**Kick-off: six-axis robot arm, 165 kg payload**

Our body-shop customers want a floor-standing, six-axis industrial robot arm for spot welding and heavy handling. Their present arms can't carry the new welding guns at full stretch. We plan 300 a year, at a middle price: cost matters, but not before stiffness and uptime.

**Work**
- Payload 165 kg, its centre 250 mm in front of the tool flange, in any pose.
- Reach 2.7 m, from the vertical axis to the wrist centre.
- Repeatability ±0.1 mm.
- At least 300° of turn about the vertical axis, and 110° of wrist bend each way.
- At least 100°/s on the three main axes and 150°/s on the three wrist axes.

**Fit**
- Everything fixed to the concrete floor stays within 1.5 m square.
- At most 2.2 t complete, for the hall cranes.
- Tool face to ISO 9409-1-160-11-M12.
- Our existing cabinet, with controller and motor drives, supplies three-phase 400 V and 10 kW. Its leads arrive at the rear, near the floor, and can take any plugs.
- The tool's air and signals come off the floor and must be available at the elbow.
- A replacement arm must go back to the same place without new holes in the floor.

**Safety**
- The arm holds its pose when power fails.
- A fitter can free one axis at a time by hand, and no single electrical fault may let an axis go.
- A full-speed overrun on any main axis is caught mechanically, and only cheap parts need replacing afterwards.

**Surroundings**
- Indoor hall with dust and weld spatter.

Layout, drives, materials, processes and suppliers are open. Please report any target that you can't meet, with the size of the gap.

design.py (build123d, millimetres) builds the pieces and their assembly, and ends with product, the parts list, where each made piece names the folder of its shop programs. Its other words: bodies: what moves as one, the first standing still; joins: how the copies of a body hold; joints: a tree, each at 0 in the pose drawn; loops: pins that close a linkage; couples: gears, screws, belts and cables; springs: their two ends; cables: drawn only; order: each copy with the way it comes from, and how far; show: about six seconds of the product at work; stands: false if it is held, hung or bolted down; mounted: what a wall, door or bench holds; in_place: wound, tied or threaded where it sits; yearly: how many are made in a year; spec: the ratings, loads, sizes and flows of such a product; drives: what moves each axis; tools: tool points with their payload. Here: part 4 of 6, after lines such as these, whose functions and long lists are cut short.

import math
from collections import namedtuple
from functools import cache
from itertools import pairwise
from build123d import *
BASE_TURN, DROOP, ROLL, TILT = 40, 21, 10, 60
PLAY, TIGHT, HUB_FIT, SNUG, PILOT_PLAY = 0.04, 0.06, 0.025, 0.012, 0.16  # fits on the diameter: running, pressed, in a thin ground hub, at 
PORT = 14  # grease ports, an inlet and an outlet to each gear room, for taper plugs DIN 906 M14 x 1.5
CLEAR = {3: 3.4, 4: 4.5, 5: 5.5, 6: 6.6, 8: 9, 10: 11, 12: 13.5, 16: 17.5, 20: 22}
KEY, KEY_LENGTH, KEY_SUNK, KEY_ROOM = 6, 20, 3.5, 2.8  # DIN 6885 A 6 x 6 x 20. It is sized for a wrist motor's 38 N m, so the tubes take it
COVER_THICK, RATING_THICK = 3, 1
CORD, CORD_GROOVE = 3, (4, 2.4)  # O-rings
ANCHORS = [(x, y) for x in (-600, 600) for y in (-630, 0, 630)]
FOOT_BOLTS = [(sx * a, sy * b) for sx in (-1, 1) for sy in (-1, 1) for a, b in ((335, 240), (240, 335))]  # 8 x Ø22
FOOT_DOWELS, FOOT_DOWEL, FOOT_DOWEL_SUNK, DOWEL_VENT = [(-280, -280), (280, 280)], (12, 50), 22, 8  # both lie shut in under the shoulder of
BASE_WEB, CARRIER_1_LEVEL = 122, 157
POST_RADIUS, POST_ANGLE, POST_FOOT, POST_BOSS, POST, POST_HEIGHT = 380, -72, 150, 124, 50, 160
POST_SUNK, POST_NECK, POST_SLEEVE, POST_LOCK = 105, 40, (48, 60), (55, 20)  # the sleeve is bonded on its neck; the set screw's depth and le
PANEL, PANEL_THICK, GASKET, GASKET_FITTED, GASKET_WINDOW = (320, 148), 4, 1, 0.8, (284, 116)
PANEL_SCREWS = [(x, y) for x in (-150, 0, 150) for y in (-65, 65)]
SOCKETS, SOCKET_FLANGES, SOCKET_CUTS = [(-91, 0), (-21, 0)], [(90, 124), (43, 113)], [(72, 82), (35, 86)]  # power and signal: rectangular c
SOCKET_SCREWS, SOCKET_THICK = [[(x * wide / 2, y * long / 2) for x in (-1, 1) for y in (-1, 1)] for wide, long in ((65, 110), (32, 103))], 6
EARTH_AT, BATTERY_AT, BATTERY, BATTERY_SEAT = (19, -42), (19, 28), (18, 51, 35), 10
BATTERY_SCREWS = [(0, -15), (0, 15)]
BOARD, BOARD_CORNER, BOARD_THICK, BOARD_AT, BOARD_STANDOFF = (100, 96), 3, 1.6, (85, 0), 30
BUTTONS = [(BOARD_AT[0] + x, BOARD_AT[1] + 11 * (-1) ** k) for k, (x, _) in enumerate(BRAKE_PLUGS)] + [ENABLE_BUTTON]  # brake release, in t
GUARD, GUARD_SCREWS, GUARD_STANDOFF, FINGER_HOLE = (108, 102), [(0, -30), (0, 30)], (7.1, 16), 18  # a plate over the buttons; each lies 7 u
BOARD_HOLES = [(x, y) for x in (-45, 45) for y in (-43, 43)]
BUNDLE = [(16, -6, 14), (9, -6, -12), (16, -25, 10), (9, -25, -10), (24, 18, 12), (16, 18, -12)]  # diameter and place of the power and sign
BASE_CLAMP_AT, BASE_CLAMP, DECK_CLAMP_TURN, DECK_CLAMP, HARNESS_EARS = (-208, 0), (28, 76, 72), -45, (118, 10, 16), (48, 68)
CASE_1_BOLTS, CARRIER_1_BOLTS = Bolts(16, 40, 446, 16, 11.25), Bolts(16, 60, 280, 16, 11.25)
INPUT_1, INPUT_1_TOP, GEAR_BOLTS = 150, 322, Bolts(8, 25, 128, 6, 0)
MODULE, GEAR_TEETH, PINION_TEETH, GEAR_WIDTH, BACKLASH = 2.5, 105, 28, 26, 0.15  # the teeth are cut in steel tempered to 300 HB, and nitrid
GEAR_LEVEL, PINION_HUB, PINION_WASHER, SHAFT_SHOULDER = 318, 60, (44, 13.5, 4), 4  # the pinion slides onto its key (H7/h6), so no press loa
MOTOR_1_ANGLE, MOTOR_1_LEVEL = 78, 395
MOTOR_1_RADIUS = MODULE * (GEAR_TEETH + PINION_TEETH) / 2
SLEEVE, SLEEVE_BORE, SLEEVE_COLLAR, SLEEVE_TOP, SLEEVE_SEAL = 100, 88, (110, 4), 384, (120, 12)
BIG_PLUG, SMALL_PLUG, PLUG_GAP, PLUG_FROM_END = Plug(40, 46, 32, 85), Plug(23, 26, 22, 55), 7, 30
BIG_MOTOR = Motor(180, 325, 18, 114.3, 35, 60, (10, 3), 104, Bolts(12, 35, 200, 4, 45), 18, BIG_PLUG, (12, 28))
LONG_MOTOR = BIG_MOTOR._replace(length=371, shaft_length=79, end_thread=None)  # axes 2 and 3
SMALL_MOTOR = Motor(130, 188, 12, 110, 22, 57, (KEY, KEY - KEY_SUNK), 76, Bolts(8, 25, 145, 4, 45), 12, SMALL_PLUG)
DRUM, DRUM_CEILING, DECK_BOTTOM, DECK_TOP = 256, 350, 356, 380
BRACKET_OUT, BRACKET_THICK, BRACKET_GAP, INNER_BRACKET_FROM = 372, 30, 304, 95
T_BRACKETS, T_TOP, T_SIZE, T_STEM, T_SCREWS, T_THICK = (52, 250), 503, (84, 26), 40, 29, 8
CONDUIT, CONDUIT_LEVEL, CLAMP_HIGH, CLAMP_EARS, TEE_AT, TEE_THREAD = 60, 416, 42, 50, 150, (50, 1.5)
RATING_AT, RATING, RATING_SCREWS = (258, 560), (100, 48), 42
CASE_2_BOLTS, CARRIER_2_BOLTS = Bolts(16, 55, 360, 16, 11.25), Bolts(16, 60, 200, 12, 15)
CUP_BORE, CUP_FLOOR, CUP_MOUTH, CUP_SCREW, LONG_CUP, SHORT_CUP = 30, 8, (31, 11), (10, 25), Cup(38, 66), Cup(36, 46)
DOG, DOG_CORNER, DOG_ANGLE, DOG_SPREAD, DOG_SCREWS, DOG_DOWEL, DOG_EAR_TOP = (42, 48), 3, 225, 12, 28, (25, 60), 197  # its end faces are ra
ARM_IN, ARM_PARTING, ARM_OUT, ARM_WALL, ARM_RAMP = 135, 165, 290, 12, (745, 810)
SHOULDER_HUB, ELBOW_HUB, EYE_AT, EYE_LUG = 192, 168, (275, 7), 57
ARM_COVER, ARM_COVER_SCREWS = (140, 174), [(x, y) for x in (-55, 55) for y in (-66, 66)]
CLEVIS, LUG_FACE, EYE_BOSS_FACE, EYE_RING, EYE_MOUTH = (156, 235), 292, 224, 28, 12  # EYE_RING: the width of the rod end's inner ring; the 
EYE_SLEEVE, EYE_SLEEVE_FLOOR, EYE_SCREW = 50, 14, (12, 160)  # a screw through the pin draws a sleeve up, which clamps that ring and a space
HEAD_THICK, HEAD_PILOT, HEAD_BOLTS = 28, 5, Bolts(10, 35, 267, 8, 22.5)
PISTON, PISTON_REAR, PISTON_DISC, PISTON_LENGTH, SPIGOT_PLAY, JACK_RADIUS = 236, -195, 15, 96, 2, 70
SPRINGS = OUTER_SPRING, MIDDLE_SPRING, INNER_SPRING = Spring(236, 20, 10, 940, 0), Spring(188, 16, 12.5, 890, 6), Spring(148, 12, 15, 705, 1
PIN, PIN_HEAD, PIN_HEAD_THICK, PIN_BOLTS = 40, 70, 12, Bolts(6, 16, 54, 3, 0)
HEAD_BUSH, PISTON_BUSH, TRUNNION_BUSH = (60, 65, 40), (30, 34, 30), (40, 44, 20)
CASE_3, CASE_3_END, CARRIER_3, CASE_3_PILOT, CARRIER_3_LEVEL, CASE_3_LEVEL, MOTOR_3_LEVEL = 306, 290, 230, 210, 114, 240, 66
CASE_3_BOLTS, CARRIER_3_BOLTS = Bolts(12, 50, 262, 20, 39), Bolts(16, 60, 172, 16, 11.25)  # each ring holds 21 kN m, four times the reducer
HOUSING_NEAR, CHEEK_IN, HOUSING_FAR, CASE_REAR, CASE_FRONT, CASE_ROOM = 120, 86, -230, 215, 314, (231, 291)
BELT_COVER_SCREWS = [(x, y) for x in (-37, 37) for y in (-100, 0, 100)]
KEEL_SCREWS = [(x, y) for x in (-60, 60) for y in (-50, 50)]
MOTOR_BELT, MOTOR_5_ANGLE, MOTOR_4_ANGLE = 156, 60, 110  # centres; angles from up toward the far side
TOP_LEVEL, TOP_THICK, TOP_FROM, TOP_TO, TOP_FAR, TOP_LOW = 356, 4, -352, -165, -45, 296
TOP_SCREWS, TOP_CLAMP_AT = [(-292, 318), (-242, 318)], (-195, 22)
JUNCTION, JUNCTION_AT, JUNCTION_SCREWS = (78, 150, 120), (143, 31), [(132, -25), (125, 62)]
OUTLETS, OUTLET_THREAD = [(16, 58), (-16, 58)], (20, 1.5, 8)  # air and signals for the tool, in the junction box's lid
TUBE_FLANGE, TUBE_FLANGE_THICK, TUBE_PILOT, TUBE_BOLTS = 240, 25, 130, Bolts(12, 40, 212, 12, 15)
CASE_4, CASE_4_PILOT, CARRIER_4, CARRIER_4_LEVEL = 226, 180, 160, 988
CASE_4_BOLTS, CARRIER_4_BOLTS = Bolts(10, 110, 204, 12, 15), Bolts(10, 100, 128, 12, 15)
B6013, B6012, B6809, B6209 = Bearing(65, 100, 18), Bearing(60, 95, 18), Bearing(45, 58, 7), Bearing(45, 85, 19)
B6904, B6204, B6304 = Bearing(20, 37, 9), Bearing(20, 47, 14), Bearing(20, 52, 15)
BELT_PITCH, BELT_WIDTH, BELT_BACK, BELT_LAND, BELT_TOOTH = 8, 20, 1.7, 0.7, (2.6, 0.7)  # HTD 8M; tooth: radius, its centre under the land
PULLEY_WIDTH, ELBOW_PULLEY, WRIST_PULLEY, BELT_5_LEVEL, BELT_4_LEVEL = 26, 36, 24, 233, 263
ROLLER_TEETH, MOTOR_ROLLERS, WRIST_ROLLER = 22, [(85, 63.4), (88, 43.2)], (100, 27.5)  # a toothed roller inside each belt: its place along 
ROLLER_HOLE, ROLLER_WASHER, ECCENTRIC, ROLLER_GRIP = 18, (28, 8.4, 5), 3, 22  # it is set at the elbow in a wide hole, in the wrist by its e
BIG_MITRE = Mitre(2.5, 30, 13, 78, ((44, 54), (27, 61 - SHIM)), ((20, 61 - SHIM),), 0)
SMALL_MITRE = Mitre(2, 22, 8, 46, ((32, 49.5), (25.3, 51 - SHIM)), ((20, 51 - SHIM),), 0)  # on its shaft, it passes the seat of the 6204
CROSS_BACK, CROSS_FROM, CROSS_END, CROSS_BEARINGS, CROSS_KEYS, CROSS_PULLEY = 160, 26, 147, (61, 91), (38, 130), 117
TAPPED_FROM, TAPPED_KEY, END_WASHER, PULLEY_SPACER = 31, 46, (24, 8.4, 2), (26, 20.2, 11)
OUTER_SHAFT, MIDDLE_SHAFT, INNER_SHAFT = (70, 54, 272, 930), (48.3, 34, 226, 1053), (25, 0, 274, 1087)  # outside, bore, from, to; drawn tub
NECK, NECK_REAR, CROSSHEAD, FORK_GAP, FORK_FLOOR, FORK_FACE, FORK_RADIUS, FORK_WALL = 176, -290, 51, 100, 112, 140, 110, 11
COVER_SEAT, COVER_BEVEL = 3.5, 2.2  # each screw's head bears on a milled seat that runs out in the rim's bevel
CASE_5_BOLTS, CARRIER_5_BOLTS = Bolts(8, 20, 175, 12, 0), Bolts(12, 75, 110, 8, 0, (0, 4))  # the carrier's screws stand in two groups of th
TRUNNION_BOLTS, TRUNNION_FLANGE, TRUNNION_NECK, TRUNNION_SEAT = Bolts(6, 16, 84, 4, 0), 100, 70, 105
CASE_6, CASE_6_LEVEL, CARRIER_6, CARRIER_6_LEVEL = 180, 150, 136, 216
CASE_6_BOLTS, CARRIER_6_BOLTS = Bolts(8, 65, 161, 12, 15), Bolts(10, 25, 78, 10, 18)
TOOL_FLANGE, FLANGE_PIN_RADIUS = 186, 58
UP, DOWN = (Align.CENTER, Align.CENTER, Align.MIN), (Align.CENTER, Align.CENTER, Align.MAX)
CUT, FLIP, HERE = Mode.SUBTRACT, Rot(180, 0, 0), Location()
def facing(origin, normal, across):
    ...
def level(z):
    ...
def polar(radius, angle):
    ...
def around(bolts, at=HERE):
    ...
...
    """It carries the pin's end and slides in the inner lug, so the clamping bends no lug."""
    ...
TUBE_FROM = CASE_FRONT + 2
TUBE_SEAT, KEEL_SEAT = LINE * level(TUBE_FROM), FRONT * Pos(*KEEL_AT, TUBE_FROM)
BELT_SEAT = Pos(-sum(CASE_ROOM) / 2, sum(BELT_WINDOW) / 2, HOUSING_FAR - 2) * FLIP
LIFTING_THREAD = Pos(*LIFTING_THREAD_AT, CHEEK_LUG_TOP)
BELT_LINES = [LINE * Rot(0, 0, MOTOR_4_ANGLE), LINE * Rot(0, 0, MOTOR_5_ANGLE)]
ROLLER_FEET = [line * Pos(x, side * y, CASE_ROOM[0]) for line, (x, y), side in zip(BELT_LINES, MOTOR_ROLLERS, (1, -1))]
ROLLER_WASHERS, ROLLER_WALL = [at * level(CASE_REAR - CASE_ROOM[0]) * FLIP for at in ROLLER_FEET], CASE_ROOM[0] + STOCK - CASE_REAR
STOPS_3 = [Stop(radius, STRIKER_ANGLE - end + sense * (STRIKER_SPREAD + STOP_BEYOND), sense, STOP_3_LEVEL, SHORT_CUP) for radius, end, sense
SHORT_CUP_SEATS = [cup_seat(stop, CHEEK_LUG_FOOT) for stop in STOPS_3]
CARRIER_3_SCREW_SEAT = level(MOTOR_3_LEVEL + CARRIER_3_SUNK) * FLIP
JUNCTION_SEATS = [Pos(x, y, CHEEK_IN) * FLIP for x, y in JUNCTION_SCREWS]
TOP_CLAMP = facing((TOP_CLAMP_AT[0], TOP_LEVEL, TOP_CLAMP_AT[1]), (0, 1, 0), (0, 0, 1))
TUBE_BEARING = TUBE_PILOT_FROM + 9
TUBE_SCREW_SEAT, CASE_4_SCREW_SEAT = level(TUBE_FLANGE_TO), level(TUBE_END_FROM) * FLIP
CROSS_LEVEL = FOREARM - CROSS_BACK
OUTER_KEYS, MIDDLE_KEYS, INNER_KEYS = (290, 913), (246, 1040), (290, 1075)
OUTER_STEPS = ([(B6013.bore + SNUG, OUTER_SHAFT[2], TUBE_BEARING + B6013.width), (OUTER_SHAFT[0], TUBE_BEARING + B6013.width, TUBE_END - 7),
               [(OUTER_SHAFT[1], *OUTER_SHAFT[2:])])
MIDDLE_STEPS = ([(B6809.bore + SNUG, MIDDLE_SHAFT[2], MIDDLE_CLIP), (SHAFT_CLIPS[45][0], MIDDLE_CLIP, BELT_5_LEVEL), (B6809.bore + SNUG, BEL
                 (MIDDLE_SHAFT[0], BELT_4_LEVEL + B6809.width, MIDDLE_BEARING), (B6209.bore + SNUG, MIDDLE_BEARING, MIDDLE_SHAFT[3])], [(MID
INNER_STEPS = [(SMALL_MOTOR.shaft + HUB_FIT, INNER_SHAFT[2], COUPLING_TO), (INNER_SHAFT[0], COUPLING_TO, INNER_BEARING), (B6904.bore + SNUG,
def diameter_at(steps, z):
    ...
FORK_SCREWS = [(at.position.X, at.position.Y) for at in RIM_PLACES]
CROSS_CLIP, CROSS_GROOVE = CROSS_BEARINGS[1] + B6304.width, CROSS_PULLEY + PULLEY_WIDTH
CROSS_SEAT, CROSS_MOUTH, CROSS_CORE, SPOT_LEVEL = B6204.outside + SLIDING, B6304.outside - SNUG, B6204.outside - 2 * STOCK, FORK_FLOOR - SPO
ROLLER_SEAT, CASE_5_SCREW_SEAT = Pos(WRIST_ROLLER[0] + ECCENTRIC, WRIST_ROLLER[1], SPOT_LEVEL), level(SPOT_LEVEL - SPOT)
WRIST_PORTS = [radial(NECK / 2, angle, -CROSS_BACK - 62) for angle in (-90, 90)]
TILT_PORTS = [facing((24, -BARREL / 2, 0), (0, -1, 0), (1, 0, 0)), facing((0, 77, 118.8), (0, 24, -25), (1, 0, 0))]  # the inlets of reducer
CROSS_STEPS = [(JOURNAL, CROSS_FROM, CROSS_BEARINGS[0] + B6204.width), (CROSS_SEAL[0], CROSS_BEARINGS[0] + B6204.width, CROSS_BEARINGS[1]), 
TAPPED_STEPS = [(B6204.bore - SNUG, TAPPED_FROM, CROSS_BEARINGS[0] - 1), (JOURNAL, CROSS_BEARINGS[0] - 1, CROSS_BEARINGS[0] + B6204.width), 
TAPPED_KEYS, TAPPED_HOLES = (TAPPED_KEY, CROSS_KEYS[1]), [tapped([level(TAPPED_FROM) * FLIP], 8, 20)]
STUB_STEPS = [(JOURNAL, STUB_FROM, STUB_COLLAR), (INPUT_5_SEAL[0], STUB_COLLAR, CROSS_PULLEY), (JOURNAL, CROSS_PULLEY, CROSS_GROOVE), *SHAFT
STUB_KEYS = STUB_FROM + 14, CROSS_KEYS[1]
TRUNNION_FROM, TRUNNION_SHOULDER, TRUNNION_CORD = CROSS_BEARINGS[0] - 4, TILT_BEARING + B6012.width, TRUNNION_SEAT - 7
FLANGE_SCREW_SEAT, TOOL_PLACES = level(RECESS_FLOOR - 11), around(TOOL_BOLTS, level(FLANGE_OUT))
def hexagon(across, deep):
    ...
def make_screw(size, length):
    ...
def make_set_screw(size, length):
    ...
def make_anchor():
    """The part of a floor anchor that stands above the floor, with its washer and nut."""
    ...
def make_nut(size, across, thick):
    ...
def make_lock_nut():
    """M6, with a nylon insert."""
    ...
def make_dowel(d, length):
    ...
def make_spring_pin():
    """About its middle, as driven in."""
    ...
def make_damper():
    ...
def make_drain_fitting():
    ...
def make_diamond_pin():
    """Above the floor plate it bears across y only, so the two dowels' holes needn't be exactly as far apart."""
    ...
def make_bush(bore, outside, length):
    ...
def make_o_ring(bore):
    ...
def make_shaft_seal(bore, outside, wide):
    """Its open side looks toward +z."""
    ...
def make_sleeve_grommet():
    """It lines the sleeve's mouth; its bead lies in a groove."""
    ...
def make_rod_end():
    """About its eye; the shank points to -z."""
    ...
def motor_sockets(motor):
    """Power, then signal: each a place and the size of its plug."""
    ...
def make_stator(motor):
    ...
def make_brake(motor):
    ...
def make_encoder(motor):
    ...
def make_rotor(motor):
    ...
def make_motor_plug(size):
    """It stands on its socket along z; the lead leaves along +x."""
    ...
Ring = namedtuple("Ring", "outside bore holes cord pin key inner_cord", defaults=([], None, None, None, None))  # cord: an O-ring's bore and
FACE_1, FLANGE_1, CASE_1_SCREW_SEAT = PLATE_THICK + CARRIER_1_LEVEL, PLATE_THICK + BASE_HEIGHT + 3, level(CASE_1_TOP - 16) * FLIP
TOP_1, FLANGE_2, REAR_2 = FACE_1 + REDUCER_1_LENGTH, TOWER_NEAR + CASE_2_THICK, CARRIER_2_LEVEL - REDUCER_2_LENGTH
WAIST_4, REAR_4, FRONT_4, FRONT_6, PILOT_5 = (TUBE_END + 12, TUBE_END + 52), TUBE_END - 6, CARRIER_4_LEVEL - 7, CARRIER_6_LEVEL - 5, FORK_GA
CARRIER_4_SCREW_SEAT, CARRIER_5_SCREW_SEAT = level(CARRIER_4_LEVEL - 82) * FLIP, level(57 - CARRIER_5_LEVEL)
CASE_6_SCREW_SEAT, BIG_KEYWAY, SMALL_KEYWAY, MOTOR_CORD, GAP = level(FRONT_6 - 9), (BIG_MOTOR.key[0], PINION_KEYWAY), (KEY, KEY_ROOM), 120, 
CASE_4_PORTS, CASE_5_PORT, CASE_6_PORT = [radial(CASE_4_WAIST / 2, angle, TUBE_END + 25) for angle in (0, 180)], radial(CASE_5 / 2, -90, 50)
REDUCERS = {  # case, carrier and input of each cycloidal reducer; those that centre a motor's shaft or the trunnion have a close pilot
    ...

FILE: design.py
    6: (Ring([(CASE_6 - PILOT_PLAY, CASE_6_LEVEL, FRONT_6)], [(CARRIER_6 + GAP, CASE_6_LEVEL, FRONT_6)],
             [*through(around(CASE_6_BOLTS, CASE_6_SCREW_SEAT), 8, FRONT_6 - 9 - CASE_6_LEVEL, 9), tapped([CASE_6_PORT], PORT, 21)],
             (CARRIER_6 + 6, level(CASE_6_LEVEL) * FLIP), pin_hole(CASE_6_BOLTS, level(CASE_6_LEVEL) * FLIP)),
        Ring([(CARRIER_6 - PILOT_PLAY, CASE_6_LEVEL + 2, CARRIER_6_LEVEL)], [(40 + GAP, CASE_6_LEVEL + 2, FRONT_6), (0, FRONT_6, CARRIER_6_LEVEL)], [tapped(around(CARRIER_6_BOLTS, level(CARRIER_6_LEVEL)), 10, 18)],
             pin=pin_hole(CARRIER_6_BOLTS, level(CARRIER_6_LEVEL), FLANGE_PIN_RADIUS)),
        Ring([(40, CROSS_PULLEY, FRONT_6 - 6)], [(B6204.bore, CROSS_PULLEY, CROSS_END + 2), (0, CROSS_END + 2, FRONT_6 - 6)], key=SMALL_KEYWAY))}
CASE, CARRIER, INPUT = 0, 1, 2


def with_band(steps, start, end, change):
    """The steps, with another diameter from start to end."""
    return [step for d, a, b in steps for step in ([(d, a, start), (d + change, start, end), (d, end, b)] if a < start and end < b else [(d, a, b)])]


@cache
def make_reducer(axis, part):
    """The case's ring of pins runs between the carrier's two main bearings, and the input's pinion inside the carrier."""
    ring, (_, start, end) = REDUCERS[axis][part], max(REDUCERS[axis][CASE].bore, key=lambda step: step[2] - step[1])
    start, end = (2 * start + end) / 3, (start + 2 * end) / 3
    outside = ring.outside if part == CASE else with_band(ring.outside, start - PLAY * (part == CARRIER), end + PLAY * (part == CARRIER), 10 if part == INPUT else -10)
    bore = ring.bore if part == INPUT else with_band(ring.bore, start - PLAY * (part == CARRIER), end + PLAY * (part == CARRIER), -10 if part == CASE else 10)
    with BuildPart() as piece:
        revolve(lathe_section(outside, bore), Axis.Z)
        cut_holes(filter(None, [*ring.holes, ring.pin]))
        for cord in filter(None, (ring.cord, ring.inner_cord)):
            cut_cord_groove(*cord)
        if ring.key:
            cut_hub_keyway(*max(ring.bore), *ring.key)
    return piece.part


# ---------------------------------------------------------------- bought: wrist drive

def mitre_toe(gear):
    """How far its front face lies from the apex."""
    cone = gear.module * gear.teeth / math.sqrt(2)
    return (1 - gear.face / cone) * (cone + 1.6 * gear.module) / math.sqrt(2)


@cache
def make_mitre(gear):
    """A straight mitre gear with its apex at the origin, its hub toward +z, and a tooth over the keyway on +x."""
    m, lean, pressure = gear.module, math.sqrt(0.5), math.radians(20)
    cone = m * gear.teeth / 2 / lean
    inner = 1 - gear.face / cone
    back = lambda h, f=1: (f * (cone + h) * lean, f * (cone - h) * lean)  # on the back cone, h above the pitch line
    heel, toe = back(-2.5 * m), back(-1.6 * m, inner)
    hub = [p for (d, end), start in zip(gear.hubs, [heel[1], *(end for _, end in gear.hubs)]) for p in ((d / 2, start), (d / 2, end))]
    bore = [p for (d, end), start in zip(gear.bores, [toe[1], *(end for _, end in gear.bores)]) for p in ((d / 2, start), (d / 2, end))]
    involute = lambda a: math.tan(a) - a
    half = lambda r: (math.pi * m + 2 * BACKLASH) / (4 * cone) - involute(pressure) + involute(math.acos(min(1, cone * math.cos(pressure) / r)))
    flank = [(r * math.sin(half(r)), r * math.cos(half(r)) - cone) for r in (cone + k * m for k in (-1.25, -0.5, 0.2, 1.1))]
    with BuildPart() as gap:
        loft([Face(Wire.make_polygon([(back(h, f)[0], f * t, back(h, f)[1]) for t, h in flank + [(-t, h) for t, h in flank[::-1]]])) for f in (inner - 0.03, 1.03)], ruled=True)
    with BuildPart() as mitre:
        add(spun([toe, back(m, inner), back(m), heel, *hub, *bore[::-1]]))
        Cylinder(gear.outside / 2, gear.hubs[-1][1], align=UP, mode=Mode.INTERSECT)
        with PolarLocations(0, gear.teeth, 180 / gear.teeth):
            add(gap.part, mode=CUT)
        cut_hub_keyway(gear.bores[-1][0], gear.key_from, gear.bores[-1][1])
    return mitre.part


def pitch_radius(teeth):
    return teeth * BELT_PITCH / math.tau


Pulley = namedtuple("Pulley", "teeth flanges hubs bore screw")  # the teeth lie between z = 0 and PULLEY_WIDTH; flanges: at none, the first or both of these; screw: the height of a set screw
PULLEY_4_HUB, PULLEY_FLANGE = TUBE_BEARING - BELT_4_LEVEL, (7, 2)
MOTOR_PULLEY = Pulley(ELBOW_PULLEY, 0, [(42, PULLEY_WIDTH, 56)], [(SMALL_MOTOR.shaft, 0, 56)], 33)
OUTER_PULLEY = Pulley(ELBOW_PULLEY, 2, [(85, PULLEY_WIDTH, PULLEY_4_HUB - 8), (73, PULLEY_4_HUB - 8, PULLEY_4_HUB)],
                      [(B6809.outside - SNUG, 0, B6809.width), (OUTER_SHAFT[1], B6809.width, OUTER_SHAFT[2] - BELT_4_LEVEL), (B6013.bore, OUTER_SHAFT[2] - BELT_4_LEVEL, PULLEY_4_HUB)], 34)
MIDDLE_PULLEY = Pulley(ELBOW_PULLEY, 1, [(49, PULLEY_WIDTH, BELT_4_LEVEL - BELT_5_LEVEL)], [(B6809.bore, 0, BELT_4_LEVEL - BELT_5_LEVEL)], None)
CHEEK_PULLEY = Pulley(WRIST_PULLEY, 1, [], [(B6204.bore, 0, PULLEY_WIDTH)], None)
PULLEYS = {"motor": MOTOR_PULLEY, "outer": OUTER_PULLEY, "middle": MIDDLE_PULLEY, "cheek": CHEEK_PULLEY}


def pulley_screw(pulley):
    return facing((-pulley.bore[-1][0] / 2 - 10, 0, pulley.screw), (-1, 0, 0), (0, 0, 1))


def toothed_rim(teeth, flanges, start, end):
    """The steps of a pulley's outside, and where its teeth begin and end."""
    land, (proud, thick) = 2 * (pitch_radius(teeth) - BELT_LAND), PULLEY_FLANGE
    low, high = start + thick * (flanges > 0), end - thick * (flanges > 1)
    return [step for step in ((land + proud, start, low), (land, low, high), (land + proud, high, end)) if step[1] < step[2]], (low, high)


def cut_grooves(teeth, low, high, first=0):
    with Locations(level(low)), PolarLocations(pitch_radius(teeth) - BELT_LAND - BELT_TOOTH[1], teeth, first):
        Cylinder(BELT_TOOTH[0] + 0.3, high - low, align=UP, mode=CUT)


@cache
def make_pulley(kind):
    pulley = PULLEYS[kind]
    rim, toothed = toothed_rim(pulley.teeth, pulley.flanges, 0, PULLEY_WIDTH)
    with BuildPart() as wheel:
        revolve(lathe_section(rim + pulley.hubs, pulley.bore), Axis.Z)
        cut_grooves(pulley.teeth, *toothed)
        cut_hub_keyway(*pulley.bore[-1])
        if pulley.screw:
            cut_holes([drilled([pulley_screw(pulley)], 6, 11)])
    return wheel.part


Belt = namedtuple("Belt", "teeth centres roller")  # round two equal pulleys, at the origin and on +x, and the roller
BELT_4, BELT_5, CHEEK_BELT = *(Belt(ELBOW_PULLEY, MOTOR_BELT, roller) for roller in MOTOR_ROLLERS), Belt(WRIST_PULLEY, CROSS_BACK, WRIST_ROLLER)


def belt_circles(belt):
    return [(0, 0, pitch_radius(belt.teeth)), (belt.centres, 0, pitch_radius(belt.teeth)), (*belt.roller, pitch_radius(ROLLER_TEETH))]


@cache
def belt_teeth(belt):
    line = outline(belt_circles(belt)).outer_wire()
    count, first = round(line.length / BELT_PITCH), line.param_at_point((0, -pitch_radius(belt.teeth), 0))
    return [line @ u + Vector(0, 0, BELT_LAND + BELT_TOOTH[1]).cross(line % u) for u in ((first + k / count) % 1 for k in range(count))]


def roller_turn(belt):
    """The angle at which a tooth of the belt lies in the roller."""
    x, y, _ = min((tooth - belt.roller for tooth in belt_teeth(belt)), key=lambda way: way.length)
    return math.degrees(math.atan2(y, x))


@cache
def make_belt(belt):
    with BuildPart() as loop:
        with BuildSketch(Plane.XY.offset((PULLEY_WIDTH - BELT_WIDTH) / 2)):
            add(outline(belt_circles(belt), -BELT_BACK))
            add(outline(belt_circles(belt), BELT_LAND), mode=CUT)
            with Locations(*belt_teeth(belt)):
                Circle(BELT_TOOTH[0])
        extrude(amount=BELT_WIDTH)
    return loop.part


ROLLER_WIDTH, ROLLER_HOLES = BELT_WIDTH + 1, [tapped([FLIP], 8, 18)]


@cache
def make_motor_roller(belt_level):
    """On a post that stands on the rear wall of the belts' case; its flanges guide the belt."""
    low = belt_level - CASE_ROOM[0]
    rim, toothed = toothed_rim(ROLLER_TEETH, 2, low, low + PULLEY_WIDTH)
    with BuildPart() as roller:
        revolve(lathe_section([(30, 0, low), *rim], []), Axis.Z)
        cut_grooves(ROLLER_TEETH, *toothed)
        cut_holes(ROLLER_HOLES)
    return roller.part


@cache
def make_wrist_roller():
    """About its screw; a spanner holds the hub by its hexagon while the screw is tightened."""
    low = CROSS_PULLEY + (PULLEY_WIDTH - ROLLER_WIDTH) / 2 - SPOT_LEVEL
    with BuildPart() as roller:
        with Locations((-ECCENTRIC, 0, low)):
            Cylinder(pitch_radius(ROLLER_TEETH) - BELT_LAND, ROLLER_WIDTH, align=UP)
            cut_grooves(ROLLER_TEETH, 0, ROLLER_WIDTH, roller_turn(CHEEK_BELT))
        Cylinder(8.5, low, align=UP)
        with Locations(level(low + ROLLER_WIDTH + 5)):
            add(hexagon(22, 5))
        cut_holes(through([level(ROLLER_GRIP)], 8, ROLLER_GRIP, ROLLER_WIDTH))
    return roller.part


# ---------------------------------------------------------------- bought: electrics and conduit fittings

@cache
def make_base_socket(k, columns, rows, pin):
    flange, (wide, long) = SOCKET_FLANGES[k], SOCKET_CUTS[k]
    with BuildPart() as socket:
        add(cover_plate(flange, 4, SOCKET_THICK, SOCKET_SCREWS[k], CLEAR[4]))
        with BuildSketch(Plane.XY.offset(-24)):
            RectangleRounded(wide - 1, long - 1, 3)
        extrude(amount=24)
        with BuildSketch(Plane.XY.offset(SOCKET_THICK)):
            RectangleRounded(wide + 6, long + 8, 5)
            RectangleRounded(wide, long, 3, mode=CUT)
        extrude(amount=22)
        with Locations(level(SOCKET_THICK)), GridLocations((wide - 8) / columns, (long - 11) / rows, columns, rows):
            Cylinder(pin / 2, 14, align=UP)
    return socket.part


@cache
def make_button():
    with BuildPart() as button:
        add(spun([(0, -14), (4.75, -14), (4.75, -PANEL_THICK), (3.5, -PANEL_THICK), (3.5, 3), (2, 3), (2, 8), (0, 8)]))
        with Locations((-2, 0, -14), (2, 0, -14)):
            Box(2, 0.6, 5.1, align=DOWN)
    return button.part


BATTERY_HOLES = [tapped(spots(BATTERY_SCREWS), 4, 7)]


@cache
def make_battery_holder():
    """The pack snaps in between two arms on a solid foot."""
    half, end = BATTERY[0] / 2 + 0.2, -BATTERY_SEAT - BATTERY[2] - 0.2
    with BuildPart() as holder:
        with BuildSketch():
            RectangleRounded(2 * half + 4, BATTERY[1] + 4, 2)
        extrude(amount=-BATTERY_SEAT - 6)
        with BuildSketch(Plane.XZ):
            Polygon((half, -BATTERY_SEAT), (half + 2, -BATTERY_SEAT), (half + 2, end - 3), (half + 0.8, end - 3), (half - 0.8, end - 0.5), (half - 0.8, end), (half, end), align=None)
            mirror(about=Plane.YZ)
        extrude(amount=10, both=True)
        with Locations(level(-BATTERY_SEAT)):
            Box(2 * half, BATTERY[1] + 0.4, 6, align=DOWN, mode=CUT)
        cut_holes(BATTERY_HOLES)
    return holder.part


@cache
def make_battery():
    with BuildPart() as pack:
        with BuildSketch():
            RectangleRounded(*BATTERY[:2], 2)
        extrude(amount=-BATTERY[2])
    return pack.part


@cache
def make_earth_lug():
    with BuildPart() as lug:
        with BuildSketch():
            Circle(8)
            Rectangle(18, 8, align=(Align.MIN, Align.CENTER))
            Circle(4.2, mode=CUT)
        extrude(amount=1.5)
        with Locations(facing((14, 0, 4.5), (1, 0, 0), (0, 0, 1))):
            add(make_tube(9, 6, 12))
    return lug.part


CLAMP_FOOT, TEE_BRANCH = 6.5, BRACKET_THICK + 10


@cache
def make_conduit_clamp():
    """The conduit runs along y."""
    with BuildPart() as clamp:
        with BuildSketch(Plane.XZ):
            with Locations((0, CLAMP_HIGH)):
                Circle(CONDUIT / 2 + 8)
            Rectangle(CONDUIT + 4, CLAMP_HIGH, align=(Align.CENTER, Align.MIN))
            with Locations((0, CLAMP_HIGH)):
                Circle(CONDUIT / 2, mode=CUT)
        extrude(amount=20, both=True)
        add(cover_plate((2 * CLAMP_EARS + 20, 30), 6, CLAMP_FOOT, CLAMP_SPOTS, CLEAR[6]))
    return clamp.part


BASE_CLAMP_WAY = facing((0, 0, BASE_CLAMP[2] - 28), (-1, 0, 0), (0, 1, 0))  # in each clamp the bundle runs along z, toward the turret
DECK_CLAMP_WAY = level(DECK_CLAMP[1] + DECK_CLAMP[2] / 2) * Rot(0, 0, DECK_CLAMP_TURN)


def cut_bundle(at, length):
    for d, x, y in BUNDLE:
        with Locations(at * Pos(x, y)):
            Cylinder(d / 2, length, mode=CUT)


@cache
def make_base_clamp():
    with BuildPart() as clamp:
        with BuildSketch():
            RectangleRounded(*BASE_CLAMP[:2], 4)
        extrude(amount=BASE_CLAMP[2])
        add(cover_plate((BASE_CLAMP[0], 2 * HARNESS_EARS[0] + 20), 6, CLAMP_FOOT, BASE_CLAMP_SPOTS, CLEAR[6]))
        cut_bundle(BASE_CLAMP_WAY, BASE_CLAMP[0])
    return clamp.part


@cache
def make_deck_clamp():
    """It bridges the sleeve's mouth on two feet; frame and inserts as on the base"""
    across, low, thick = DECK_CLAMP
    with BuildPart() as clamp:
        with BuildSketch(Plane.XY.offset(low)):
            Circle(across / 2)
            SlotCenterToCenter(2 * HARNESS_EARS[1], 18)
        extrude(amount=thick)
        with Locations(*DECK_CLAMP_SPOTS):
            Cylinder(7, low, align=UP)
        cut_holes([drilled(spots(DECK_CLAMP_SPOTS, level(low + thick)), CLEAR[6], low + thick)])
        cut_bundle(DECK_CLAMP_WAY, thick)
    return clamp.part


@cache
def make_conduit_tee():
    """Its branch passes through the bracket along -z; the conduit runs along x."""
    high, branch = T_THICK + CLAMP_HIGH, TEE_THREAD[0] / 2
    with BuildPart() as tee:
        add(spun([(0, -TEE_BRANCH), (branch - 1, -TEE_BRANCH), (branch, 1 - TEE_BRANCH), (branch, 0), (branch + 5, 0), (branch + 5, high), (0, high)]))
        with Locations((0, 0, high)):
            Cylinder(CONDUIT / 2 + 3, 80, rotation=(0, 90, 0))
            Cylinder(CONDUIT / 2, 80, rotation=(0, 90, 0), mode=CUT)
            Cylinder(branch - 4, high + TEE_BRANCH, align=DOWN, mode=CUT)
    return tee.part


JUNCTION_SEAT = Pos(*JUNCTION_AT, CHEEK_IN) * FLIP
JUNCTION_WALL, JUNCTION_LID = 3, level(JUNCTION[2] - 4)
LID_SCREWS = [(x * (JUNCTION[0] / 2 - 6), y * (JUNCTION[1] / 2 - 6)) for x in (-1, 1) for y in (-1, 1)]
JUNCTION_HOLES = [tapped(spots(LID_SCREWS, JUNCTION_LID), 4, 12)]
CONDUIT_GLAND = facing((0, -JUNCTION[1] / 2, JUNCTION[2] / 2), (0, -1, 0), (1, 0, 0))
LEAD_GLANDS = {3: [facing((x, JUNCTION[1] / 2, z), (0, 1, 0), (1, 0, 0)) for x, z in ((8, 56), (-12, 92))],
               4: [Pos(x, 22, JUNCTION[2]) for x in (16, -16)], 5: [Pos(x, -20, JUNCTION[2]) for x in (16, -16)],
               6: [facing((-JUNCTION[0] / 2, -48, z), (-1, 0, 0), (0, 1, 0)) for z in (71, 101)]}
GLAND_HEIGHT, M20_GLAND, M25_GLAND = 20, (24, 15), (30, 18)  # across the flats, bore
OUTLET_SEATS = spots(OUTLETS, level(JUNCTION[2]))


def add_glands(places, size):
    """As tightened, each over its hole in the wall."""
    with Locations(*places):
        add(gland_shape(size))
    cut_holes([drilled(places, size[1], 4)])


@cache
def gland_shape(size):
    across, bore = size
    with BuildPart() as gland:
        with Locations(level(5)):
            add(hexagon(across, 5))
        add(spun([(0, 5), (across / 2 - 1, 5), (across / 2 - 1, GLAND_HEIGHT), (0, GLAND_HEIGHT)], [(2, 3)]))
        Hole(bore / 2)
    return gland.part


@cache
def make_outlet(across, height, bore):
    """A fitting that screws into the lid: the air's coupling, or the tool's socket."""
    d, _, long = OUTLET_THREAD
    with BuildPart() as outlet:
        add(spun([(0, -long), (d / 2 - 0.6, -long), (d / 2, 0.6 - long), (d / 2, 0), (across / 2, 0), (across / 2, height), (0, height)]))
        with Locations(level(5)):
            add(hexagon(M20_GLAND[0], 5))
        with Locations(level(height)):
            Hole(bore / 2, height - 5)
    return outlet.part


@cache
def make_junction_box():
    with BuildPart() as box:
        with BuildSketch():
            RectangleRounded(*JUNCTION[:2], 6)
        extrude(amount=JUNCTION[2] - 4)
        with BuildSketch(Plane.XY.offset(JUNCTION_WALL)):
            RectangleRounded(JUNCTION[0] - 2 * JUNCTION_WALL, JUNCTION[1] - 2 * JUNCTION_WALL, 3)
            with Locations(*LID_SCREWS):
                Circle(5, mode=CUT)
        extrude(amount=JUNCTION[2], mode=CUT)
        with Locations(CONDUIT_GLAND):
            add(make_tube(CONDUIT + 10, CONDUIT, 14))
        add_glands(LEAD_GLANDS[3][:1], M25_GLAND)
        add_glands(LEAD_GLANDS[3][1:] + LEAD_GLANDS[6], M20_GLAND)
        cut_holes([drilled([CONDUIT_GLAND], CONDUIT, JUNCTION_WALL), drilled(lifted([JUNCTION_SEAT.inverse() * at for at in JUNCTION_SEATS], JUNCTION_WALL), CLEAR[6], JUNCTION_WALL), *JUNCTION_HOLES])
    return box.part


@cache
def make_junction_lid():
    with BuildPart() as lid:
        with Locations(JUNCTION_LID):
            add(cover_plate(JUNCTION[:2], 6, 4, LID_SCREWS, CLEAR[4]))
        add_glands(LEAD_GLANDS[4] + LEAD_GLANDS[5], M20_GLAND)
        cut_holes([drilled(OUTLET_SEATS, OUTLET_THREAD[0], 4)])
    return lid.part


# ---------------------------------------------------------------- where the copies go

def within(frame, places):
    return [frame * at for at in places]


def turned(frame, angle):
    return frame * Rot(0, 0, angle)


PANEL_BACK = BASE * BOX_FACE * level(GASKET_FITTED)
PANEL_FACE = PANEL_BACK * PANEL_TOP
BOARD_FACE = PANEL_FACE * Pos(*BOARD_AT, -BOARD_STANDOFF) * FLIP
EARTH_LUG = turned(PANEL_BACK * Pos(*EARTH_AT) * FLIP, -90)
CENTRE_GEAR = Rot(0, 0, MOTOR_1_ANGLE)
PINION = Pos(*polar(MOTOR_1_RADIUS, MOTOR_1_ANGLE), PINION_FOOT) * Rot(0, 0, MOTOR_1_ANGLE + 180 + 180 / PINION_TEETH)
PINION_END = PINION * level(PINION_RECESS) * FLIP
ELBOW_HUB_AT = SHOULDER * AT_ELBOW
SHAFTS = turned(FORE, ROLL)
MITRE_APEX = SHAFTS * level(CROSS_LEVEL) * FLIP
SIDE_A, SIDE_B = WRIST * CHEEK_A, WRIST * CHEEK_B
CROSS_SHAFTS = [turned(SIDE_A * CROSS, 90), turned(SIDE_B * CROSS, 90), HAND * CHEEK_B, turned(HAND, 90)]
PULLEY_SHAFTS = [CROSS_SHAFTS[0], SIDE_A, CROSS_SHAFTS[1], CROSS_SHAFTS[2]]
CHEEK_PULLEYS = [at * (level(CROSS_GROOVE) * FLIP if k % 2 else level(CROSS_PULLEY)) for k, at in enumerate(PULLEY_SHAFTS)]  # one flange under each belt, one over it
INNER_BEARINGS, OUTER_BEARINGS = (lifted(CROSS_SHAFTS, z) for z in CROSS_BEARINGS)
MITRE_SHIMS = [MITRE_APEX * level(SMALL_MITRE.hubs[-1][1]), *(at * level((SMALL_MITRE if k else BIG_MITRE).hubs[-1][1]) for k, at in enumerate(CROSS_SHAFTS))]
MITRE_WASHER = CROSS_SHAFTS[0] * level(mitre_toe(BIG_MITRE)) * FLIP
MOTORS = {1: MOTOR_1, 2: MOTOR_2, 3: ELBOW * MOTOR_3_SEAT, 4: ELBOW * MOTOR_4_SEAT, 5: ELBOW * MOTOR_5_SEAT, 6: ELBOW * MOTOR_6_SEAT}
MOTOR_SIZES = {1: BIG_MOTOR, 2: LONG_MOTOR, 3: LONG_MOTOR, 4: SMALL_MOTOR, 5: SMALL_MOTOR, 6: SMALL_MOTOR}
ROTORS = {1: PINION * level(MOTOR_1_LEVEL - PINION_FOOT) * FLIP, 2: MOTORS[2], 3: ELBOW * level(MOTOR_3_LEVEL),
          4: turned(MOTORS[4], 180 / ELBOW_PULLEY), 5: turned(MOTORS[5], 180 / ELBOW_PULLEY), 6: SHAFTS * level(CASE_REAR)}
MOTOR_PULLEYS = [ROTORS[4] * level(BELT_4_LEVEL + PULLEY_WIDTH - CASE_REAR) * FLIP, ROTORS[5] * level(BELT_5_LEVEL - CASE_REAR)]
PLUGS = {axis: [(turned(MOTORS[axis] * at, 180 * (axis > 3)), size) for at, size in motor_sockets(MOTOR_SIZES[axis])] for axis in MOTORS}
POWER_PLUGS, MOTOR_PLUGS = ([at for pair in PLUGS.values() for at, size in pair if size is wanted] for wanted in (BIG_PLUG, SMALL_PLUG))
REDUCER_PLACES = {1: (HERE, Rot(0, 0, BASE_TURN), CENTRE_GEAR), 2: (SHOULDER,) * 3, 3: (ELBOW_HUB_AT, ELBOW, ELBOW), 4: (FORE, SHAFTS, FORE),
                  5: (SIDE_A, HAND * CHEEK_A, SIDE_A), 6: (HAND, HAND, CROSS_SHAFTS[3])}

KEYED = [(FORE, OUTER_STEPS, OUTER_KEYS), (SHAFTS, MIDDLE_STEPS, MIDDLE_KEYS), (SHAFTS, INNER_STEPS, INNER_KEYS), (CROSS_SHAFTS[0], TAPPED_STEPS, TAPPED_KEYS),
         *((at, CROSS_STEPS, CROSS_KEYS) for at in CROSS_SHAFTS[1:]), (SIDE_A, STUB_STEPS, STUB_KEYS)]
KEYS = [at * facing((diameter_at(steps, z) / 2 - KEY_SUNK, 0, z), (1, 0, 0), (0, 0, 1)) for at, steps, keys in KEYED for z in keys]
T_PLACES = [BRACKET_FACE * Pos(x, T_TOP) for x in T_BRACKETS]
CLAMPS = [*(turned(at * Pos(0, T_CLAMP, T_THICK), 90) for at in T_PLACES[::-1]), *within(SHOULDER, ARM_CLAMP_SEATS), ELBOW * TOP_CLAMP]
EYE = BALANCER * level(EYE_REACH)
EYE_LINE = SHOULDER * Pos(*EYE_AT)
COVERS = [side * level(FORK_FACE + GASKET_FITTED) for side in (SIDE_A, SIDE_B)]
SCREW_PLUGS = lifted([*TURRET_PORTS, *within(SHOULDER, ARM_PORTS), *within(WRIST, WRIST_PORTS), *within(HAND, TILT_PORTS), *within(FORE, CASE_4_PORTS),
                      SIDE_A * CASE_5_PORT, HAND * CASE_6_PORT, BASE * BOX_DRAIN], -0.5)
DRAIN_FITTINGS, BLANKING_SCREWS = [BASE * WEB_DRAIN, BASE * BOX_DRAIN * level(-BOX_WALL) * FLIP], [ELBOW * LIFTING_THREAD, *within(BALANCER, lifted(JACK_THREADS, -2))]
INPUT_4_SEAL_SEATS, SEALS_5 = [FORE * level(REAR_4), FORE * level(CARRIER_4_LEVEL) * FLIP], SIDE_A * level(PILOT_5) * FLIP
CLOCK_PINS = {**{(axis, part): REDUCER_PLACES[axis][part] * REDUCERS[axis][part].pin.at[0] for axis in REDUCERS for part in (CASE, CARRIER) if REDUCERS[axis][part].pin},
              "forearm": pin_hole(TUBE_BOLTS, FORE * level(TUBE_FROM) * FLIP).at[0]}
GUARD_FACE = PANEL_BACK * level(GUARD_STANDOFF[1] + COVER_THICK)
ROD_SCREWS = [BALANCER * PISTON_LOCK * level(10 - PISTON_WALL), BALANCER * ROD_LOCK * level(10 - ROD_WALL)]
GROMMETS = [level(SLEEVE_TOP), level(SLEEVE_FOOT) * FLIP]
WRIST_ROLLERS, ROLLER_SCREWS = [SIDE_A * ROLLER_SEAT, SIDE_B * ROLLER_SEAT], within(ELBOW, ROLLER_WASHERS)
MOTOR_BELTS = [ELBOW * BELT_LINES[0] * level(BELT_4_LEVEL), ELBOW * BELT_LINES[1] * level(BELT_5_LEVEL + PULLEY_WIDTH) * FLIP]
MOTOR_ROLLER_SEATS = [turned(ELBOW * at, side * roller_turn(belt)) for at, belt, side in zip(ROLLER_FEET, (BELT_4, BELT_5), (1, -1))]
BATTERY_HOLDER, DOG_FACE, TEE_NUT = PANEL_BACK * Pos(*BATTERY_AT), SHOULDER * DOG_AT * level(ARM_IN), TEE * level(-BRACKET_THICK) * FLIP
TOP_NUTS = spots(CLAMP_SPOTS, CLAMPS[4] * level(-TOP_THICK) * FLIP)
CUP_SEATS = [*LONG_CUP_SEATS, *within(ELBOW, SHORT_CUP_SEATS)]
DAMPER_SEATS = [at * level(stop.cup.length - CUP_MOUTH[1]) for at, stop in zip(CUP_SEATS, STOPS_2 + STOPS_3)]
PULLEY_SCREWS = [at * pulley_screw(pulley) for at, pulley in ((MOTOR_PULLEYS[0], MOTOR_PULLEY), (MOTOR_PULLEYS[1], MOTOR_PULLEY), (FORE * level(BELT_4_LEVEL), OUTER_PULLEY))]


def cord_of(axis, part, inner=False):
    ring = REDUCERS[axis][part]
    bore, face = ring.inner_cord if inner else ring.cord
    return bore, [REDUCER_PLACES[axis][part] * face * FACE_CORD]


FACE_CORD = level(CORD / 2 - CORD_GROOVE[1])
O_RINGS = {"Motor O-ring": (MOTOR_CORD, [MOTORS[axis] * FACE_CORD for axis in (1, 2, 3)]), "Carrier 5 inner O-ring": cord_of(5, CARRIER, True),
           "Sleeve O-ring": (SLEEVE - 5, [level(SLEEVE_FOOT + SLEEVE_CORD + CORD_GROOVE[0] / 2)]), "Trunnion O-ring": (TRUNNION_NECK - 5, [SIDE_B * level(TRUNNION_CORD + CORD_GROOVE[0] / 2)]),
           **{f"{name} {axis} O-ring": cord_of(axis, part) for axis in REDUCERS for name, part in (("Case", CASE), ("Carrier", CARRIER)) if REDUCERS[axis][part].cord}}


def circle_of(bolts, at):
    return bolts.size, bolts.length, around(bolts, at)


SCREWS = {  # size, length and places; class 12.9 at the reducers and stops, and all go in with medium thread lock
    "Foot bolt": (20, 70, spots(FOOT_BOLTS, BASE * FOOT_SEAT * level(3))),
    "Base clamp screw": (6, 16, spots(BASE_CLAMP_SPOTS, BASE * BASE_CLAMP_SEAT * level(CLAMP_FOOT))),
    "Deck clamp screw": (6, 35, spots(DECK_CLAMP_SPOTS, DECK_CLAMP_SEAT * level(sum(DECK_CLAMP[1:])))),
    "Panel screw": (6, 12, spots(PANEL_SCREWS, PANEL_FACE)),
    "Socket screw": (4, 10, spots(SOCKET_SCREW_SPOTS, PANEL_FACE * level(SOCKET_THICK))),
    "Guard screw": (4, 10, spots(GUARD_SPOTS, GUARD_FACE)),
    "Earth screw": (8, 25, [EARTH_LUG * level(1.5)]),
    "Battery screw": (4, 10, spots(BATTERY_SCREWS, PANEL_FACE * Pos(*BATTERY_AT))),
    "Board screw": (3, 8, spots(BOARD_HOLES, BOARD_FACE * level(BOARD_THICK))),
    "Carrier 1 screw": circle_of(CARRIER_1_BOLTS, BASE * level(BASE_WEB + 2) * FLIP),
    "Case 1 screw": circle_of(CASE_1_BOLTS, CASE_1_SCREW_SEAT),
    "Gear screw": circle_of(GEAR_BOLTS, CENTRE_GEAR * level(GEAR_LEVEL + GEAR_SCREW_SEAT)),
    "Pinion screw": (BIG_MOTOR.end_thread[0], 25, [PINION_END * level(PINION_WASHER[2])]),
    **{f"Motor {axis} screw": circle_of(motor.bolts, MOTORS[axis] * level(-motor.flange) * FLIP) for axis, motor in MOTOR_SIZES.items()},
    "Case 2 screw": circle_of(CASE_2_BOLTS, SHOULDER * level(FLANGE_2)),
    "Carrier 2 screw": circle_of(CARRIER_2_BOLTS, SHOULDER * SHOULDER_SCREW_SEAT),
    "T bracket screw": (8, 20, spots(T_SCREW_SPOTS, BRACKET_FACE * level(T_THICK))),
    "Rating plate screw": (4, 8, spots(RATING_SPOTS, BRACKET_FACE * level(RATING_THICK))),
    "Outer trunnion screw": circle_of(PIN_BOLTS, TRUNNION_SEATS[0] * PIN_SCREW_SEAT),
    "Inner trunnion screw": circle_of(PIN_BOLTS, TRUNNION_SEATS[1] * PIN_SCREW_SEAT),
    "Eye pin screw": circle_of(PIN_BOLTS, SHOULDER * EYE_SEAT * PIN_SCREW_SEAT),
    "Eye clamp screw": (*EYE_SCREW, [SHOULDER * EYE_SEAT * level(EYE_SCREW_SEAT)]),
    "Head screw": circle_of(HEAD_BOLTS, BALANCER * level(HEAD_SCREW_SEAT)),
    "Cup screw": (*CUP_SCREW, lifted(CUP_SEATS, CUP_FLOOR)),
    "Dog screw": (16, 90, spots(DOG_SPOTS, SHOULDER * DOG_SCREW_SEAT)),
    "Arm cover screw": (6, 12, [p for at in ARM_COVER_SEATS for p in spots(ARM_COVER_SCREWS, SHOULDER * at * level(COVER_THICK))]),
    "Turret clamp screw": (6, 14, [p for at in CLAMPS[:2] for p in spots(CLAMP_SPOTS, at * level(CLAMP_FOOT))]),
    "Arm clamp screw": (6, 16, [p for at in CLAMPS[2:4] for p in spots(CLAMP_SPOTS, at * level(CLAMP_FOOT))]),
    "Top clamp screw": (6, 20, spots(CLAMP_SPOTS, CLAMPS[4] * level(CLAMP_FOOT))),
    "Case 3 screw": circle_of(CASE_3_BOLTS, SHOULDER * ELBOW_SCREW_SEAT),
    "Carrier 3 screw": circle_of(CARRIER_3_BOLTS, ELBOW * CARRIER_3_SCREW_SEAT),
    "Belt cover screw": (6, 12, spots(BELT_COVER_SCREWS, ELBOW * BELT_SEAT * level(GASKET_FITTED + COVER_THICK))),
    "Keel cover screw": (6, 12, spots(KEEL_SCREWS, ELBOW * KEEL_SEAT * level(GASKET_FITTED + COVER_THICK))),
    "Top bracket screw": (8, 16, spots(TOP_SCREWS, ELBOW * level(HOUSING_NEAR + TOP_THICK))),
    "Junction box screw": (6, 16, within(ELBOW, lifted(JUNCTION_SEATS, JUNCTION_WALL))),
    "Junction lid screw": (4, 12, spots(LID_SCREWS, ELBOW * JUNCTION_SEAT * level(JUNCTION[2]))),
    "Motor roller screw": (8, 35, lifted(ROLLER_SCREWS, ROLLER_WASHER[2])),
    "Wrist roller screw": (8, 30, lifted(WRIST_ROLLERS, ROLLER_GRIP)),
    "Forearm screw": circle_of(TUBE_BOLTS, FORE * TUBE_SCREW_SEAT),
    "Case 4 screw": circle_of(CASE_4_BOLTS, FORE * CASE_4_SCREW_SEAT),
    "Carrier 4 screw": circle_of(CARRIER_4_BOLTS, SHAFTS * CARRIER_4_SCREW_SEAT),
    "Mitre screw": (8, 20, [MITRE_WASHER * level(END_WASHER[2])]),
    "Case 5 screw": circle_of(CASE_5_BOLTS, SIDE_A * CASE_5_SCREW_SEAT),
    "Carrier 5 screw": circle_of(CARRIER_5_BOLTS, HAND * CHEEK_A * CARRIER_5_SCREW_SEAT),
    "Wrist trunnion screw": circle_of(TRUNNION_BOLTS, SIDE_B * level(FORK_FLOOR)),
    "Lower cover screw": (5, 12, spots(FORK_SCREWS, COVERS[0] * level(COVER_SEAT))),
    "Upper cover screw": (5, 12, spots(FORK_SCREWS, COVERS[1] * level(COVER_SEAT))),
    "Case 6 screw": circle_of(CASE_6_BOLTS, HAND * CASE_6_SCREW_SEAT),
    "Flange screw": circle_of(CARRIER_6_BOLTS, HAND * FLANGE_SCREW_SEAT)}


def screws(name):
    size, length, places = SCREWS[name]
    return [at * make_screw(size, length) for at in places]


def o_rings(name):
    bore, places = O_RINGS[name]
    return [at * make_o_ring(bore) for at in places]


if __name__ == "__main__":
    assembly = Compound(children=[
        Rot(0, 0, BASE_TURN) * make_floor_plate(),  # Floor plate-1
        *[at * make_anchor() for at in spots(ANCHORS, BASE)],  # Anchor
        BASE * Pos(*FOOT_DOWELS[0], -FOOT_DOWEL_SUNK) * make_dowel(*FOOT_DOWEL),  # Dowel-1
        turned(BASE * Pos(*FOOT_DOWELS[1], -FOOT_DOWEL_SUNK), 45) * make_diamond_pin(),  # Diamond pin-1
        BASE * make_base(),  # Base-1
        *[at * make_tube(37, 21, 3) for at in spots(FOOT_BOLTS, BASE * FOOT_SEAT)],  # Foot washer
        *screws("Foot bolt"),  # Foot bolt
        BASE * POST_SEAT * make_post_bush(),  # Post bush-1
        BASE * POST_SEAT * make_stop_post(),  # Stop post-1
        BASE * POST_SEAT * level(POST_SHOULDER) * make_tube(POST_SLEEVE[0], POST_NECK, POST_SLEEVE[1]),  # Post sleeve-1
        BASE * POST_SEAT * radial(POST / 2 + POST_LOCK[1], POST_ANGLE + 90, -POST_LOCK[0]) * make_set_screw(8, POST_LOCK[1]),  # Post screw-1
        *[at * make_drain_fitting() for at in DRAIN_FITTINGS],  # Drain fitting
        BASE * BASE_CLAMP_SEAT * make_base_clamp(),  # Base clamp-1
        *screws("Base clamp screw"),  # Base clamp screw
        BASE * BOX_FACE * make_panel_gasket(),  # Panel gasket-1
        PANEL_BACK * make_connector_panel(),  # Connector panel-1
        *screws("Panel screw"),  # Panel screw
        PANEL_FACE * Pos(*SOCKETS[0]) * make_base_socket(0, 4, 5, 4),  # Power socket-1
        PANEL_FACE * Pos(*SOCKETS[1]) * make_base_socket(1, 6, 12, 1.6),  # Signal socket-1
        *screws("Socket screw"),  # Socket screw
        *[at * make_button() for at in spots(BUTTONS, PANEL_FACE)],  # Brake release button
        *[at * make_nut(7, 10, 2) for at in spots(BUTTONS, PANEL_FACE)],  # Button nut
        *[at * make_tube(GUARD_STANDOFF[0], 4, GUARD_STANDOFF[1]) for at in spots(GUARD_SPOTS, PANEL_BACK)],  # Guard standoff
        GUARD_FACE * Pos(*BOARD_AT, -COVER_THICK) * make_button_guard(),  # Button guard-1
        *screws("Guard screw"),  # Guard screw
        BATTERY_HOLDER * make_battery_holder(),  # Battery holder-1
        BATTERY_HOLDER * level(-BATTERY_SEAT) * make_battery(),  # Encoder battery-1
        *screws("Battery screw"),  # Battery screw
        EARTH_LUG * make_earth_lug(),  # Earth lug-1
        *screws("Earth screw"),  # Earth screw
        PANEL_FACE * Pos(*EARTH_AT) * make_nut(8, 13, 6.8),  # Earth nut-1
        *[at * make_tube(4.2, 3, BOARD_STANDOFF) for at in spots(STANDOFF_SPOTS, PANEL_FACE * level(-BOARD_STANDOFF))],  # Standoff
        BOARD_FACE * make_brake_board(),  # Brake board-1
        *screws("Board screw"),  # Board screw
        level(SLEEVE_FOOT) * make_cable_sleeve(),  # Cable sleeve-1
        *o_rings("Sleeve O-ring"),  # Sleeve O-ring
        *[at * make_sleeve_grommet() for at in GROMMETS],  # Sleeve grommet
        REDUCER_PLACES[1][CASE] * make_reducer(1, CASE),  # Reducer 1 case-1
        REDUCER_PLACES[1][CARRIER] * make_reducer(1, CARRIER),  # Reducer 1 carrier-1
        REDUCER_PLACES[1][INPUT] * make_reducer(1, INPUT),  # Reducer 1 input-1
        *o_rings("Case 1 O-ring"),  # Case 1 O-ring
        *o_rings("Carrier 1 O-ring"),  # Carrier 1 O-ring
        *screws("Case 1 screw"),  # Case 1 screw
        *screws("Carrier 1 screw"),  # Carrier 1 screw
        CENTRE_GEAR * level(GEAR_LEVEL) * make_centre_gear(),  # Centre gear-1
        *screws("Gear screw"),  # Gear screw
        PINION * make_pinion(),  # Pinion-1
        PINION_END * make_tube(*PINION_WASHER),  # Pinion washer-1
        *screws("Pinion screw"),  # Pinion screw
        HERE * make_turret(),  # Turret-1
        level(DECK_TOP) * FLIP * make_shaft_seal(SLEEVE, *SLEEVE_SEAL),  # Sleeve seal-1
        DECK_CLAMP_SEAT * make_deck_clamp(),  # Deck clamp-1
        *screws("Deck clamp screw"),  # Deck clamp screw
        *[at * make_spring_pin() for at in CLOCK_PINS.values()],  # Clocking pin
        MOTORS[1] * make_stator(BIG_MOTOR),  # Large motor stator-1
        MOTORS[1] * make_brake(BIG_MOTOR),  # Large motor brake-1
        MOTORS[1] * make_encoder(BIG_MOTOR),  # Large motor encoder-1
        ROTORS[1] * make_rotor(BIG_MOTOR),  # Large motor rotor-1
        *[MOTORS[axis] * make_stator(LONG_MOTOR) for axis in (2, 3)],  # Long motor stator
        *[MOTORS[axis] * make_brake(LONG_MOTOR) for axis in (2, 3)],  # Long motor brake
        *[MOTORS[axis] * make_encoder(LONG_MOTOR) for axis in (2, 3)],  # Long motor encoder
        *[ROTORS[axis] * make_rotor(LONG_MOTOR) for axis in (2, 3)],  # Long motor rotor
        *[MOTORS[axis] * make_stator(SMALL_MOTOR) for axis in (4, 5, 6)],  # Small motor stator
        *[MOTORS[axis] * make_brake(SMALL_MOTOR) for axis in (4, 5, 6)],  # Small motor brake
        *[MOTORS[axis] * make_encoder(SMALL_MOTOR) for axis in (4, 5, 6)],  # Small motor encoder
        *[ROTORS[axis] * make_rotor(SMALL_MOTOR) for axis in (4, 5, 6)],  # Small motor rotor
        *[at * make_motor_plug(BIG_PLUG) for at in POWER_PLUGS],  # Power plug
        *[at * make_motor_plug(SMALL_PLUG) for at in MOTOR_PLUGS],  # Motor plug
        *o_rings("Motor O-ring"),  # Motor O-ring
        *screws("Motor 1 screw"),  # Motor 1 screw
        *screws("Motor 2 screw"),  # Motor 2 screw
        *screws("Motor 3 screw"),  # Motor 3 screw
        *screws("Motor 4 screw"),  # Motor 4 screw
        *screws("Motor 5 screw"),  # Motor 5 screw
        *screws("Motor 6 screw"),  # Motor 6 screw
        *[at * make_long_crush_cup() for at in CUP_SEATS[:2]],  # Long crush cup
        *[at * make_short_crush_cup() for at in CUP_SEATS[2:]],  # Short crush cup
        *screws("Cup screw"),  # Cup screw
        *[at * make_damper() for at in DAMPER_SEATS],  # Damper
        *[at * make_set_screw(PORT, 10) for at in SCREW_PLUGS],  # Screw plug
        *[at * make_t_bracket() for at in T_PLACES],  # T bracket
        *screws("T bracket screw"),  # T bracket screw
        *[at * make_conduit_clamp() for at in CLAMPS],  # Conduit clamp
        *screws("Turret clamp screw"),  # Turret clamp screw
        *screws("Arm clamp screw"),  # Arm clamp screw
        *screws("Top clamp screw"),  # Top clamp screw

        *[at * make_lock_nut() for at in TOP_NUTS],  # Top clamp nut
        TEE * make_conduit_tee(),  # Conduit tee-1
        TEE_NUT * make_nut(TEE_THREAD[0], 60, 8),  # Tee nut-1
        BRACKET_FACE * Pos(*RATING_AT) * make_rating_plate(),  # Rating plate-1
        *screws("Rating plate screw"),  # Rating plate screw
        REDUCER_PLACES[2][CASE] * make_reducer(2, CASE),  # Reducer 2 case-1
        REDUCER_PLACES[2][CARRIER] * make_reducer(2, CARRIER),  # Reducer 2 carrier-1
        REDUCER_PLACES[2][INPUT] * make_reducer(2, INPUT),  # Reducer 2 input-1
        *o_rings("Case 2 O-ring"),  # Case 2 O-ring
        *o_rings("Carrier 2 O-ring"),  # Carrier 2 O-ring
        *screws("Case 2 screw"),  # Case 2 screw
        *screws("Carrier 2 screw"),  # Carrier 2 screw
        SHOULDER * make_lower_arm(),  # Lower arm-1
        *[at * make_arm_cover() for at in within(SHOULDER, ARM_COVER_SEATS)],  # Arm cover
        *screws("Arm cover screw"),  # Arm cover screw
        DOG_FACE * level(-DOG[1]) * make_stop_dog(),  # Stop dog-1
        DOG_FACE * level(-DOG_DOWEL[1] / 2) * make_dowel(DOG_DOWEL[0] + SNUG, DOG_DOWEL[1]),  # Dog dowel-1
        *screws("Dog screw"),  # Dog screw
        BALANCER * make_balancer_shell(),  # Balancer shell-1
        BALANCER * make_balancer_head(),  # Balancer head-1
        *screws("Head screw"),  # Head screw
        BALANCER * make_guide_rod(),  # Guide rod-1
        BALANCER * make_piston(),  # Piston-1
        BALANCER * make_piston_rod(),  # Piston rod-1
        *[at * make_set_screw(8, 10) for at in ROD_SCREWS],  # Rod set screw
        BALANCER * level(SPRING_FROM) * make_outer_spring(),  # Outer spring-1
        BALANCER * level(SPRING_FROM + MIDDLE_SPRING.step) * make_middle_spring(),  # Middle spring-1
        BALANCER * level(SPRING_FROM + INNER_SPRING.step) * make_inner_spring(),  # Inner spring-1
        BALANCER * level(HEAD_FRONT - HEAD_BUSH[2]) * make_bush(*HEAD_BUSH),  # Head bush-1
        BALANCER * level(PISTON_REAR) * make_bush(*PISTON_BUSH),  # Piston bush-1
        *[at * make_bush(*TRUNNION_BUSH) for at in within(BALANCER, lifted(TRUNNION_BOSSES, -TRUNNION_BUSH[2]))],  # Trunnion bush
        *[at * make_trunnion_pin() for at in TRUNNION_SEATS],  # Trunnion pin
        *screws("Outer trunnion screw"),  # Outer trunnion screw
        *screws("Inner trunnion screw"),  # Inner trunnion screw
        EYE * make_rod_end(),  # Rod end-1
        EYE_LINE * level(EYE_RING_FROM + EYE_RING) * make_tube(*EYE_SPACER),  # Eye spacer-1
        EYE_LINE * make_eye_sleeve(),  # Eye sleeve-1
        *screws("Eye clamp screw"),  # Eye clamp screw
        SHOULDER * EYE_SEAT * make_eye_pin(),  # Eye pin-1
        *screws("Eye pin screw"),  # Eye pin screw
        REDUCER_PLACES[3][CASE] * make_reducer(3, CASE),  # Reducer 3 case-1
        REDUCER_PLACES[3][CARRIER] * make_reducer(3, CARRIER),  # Reducer 3 carrier-1
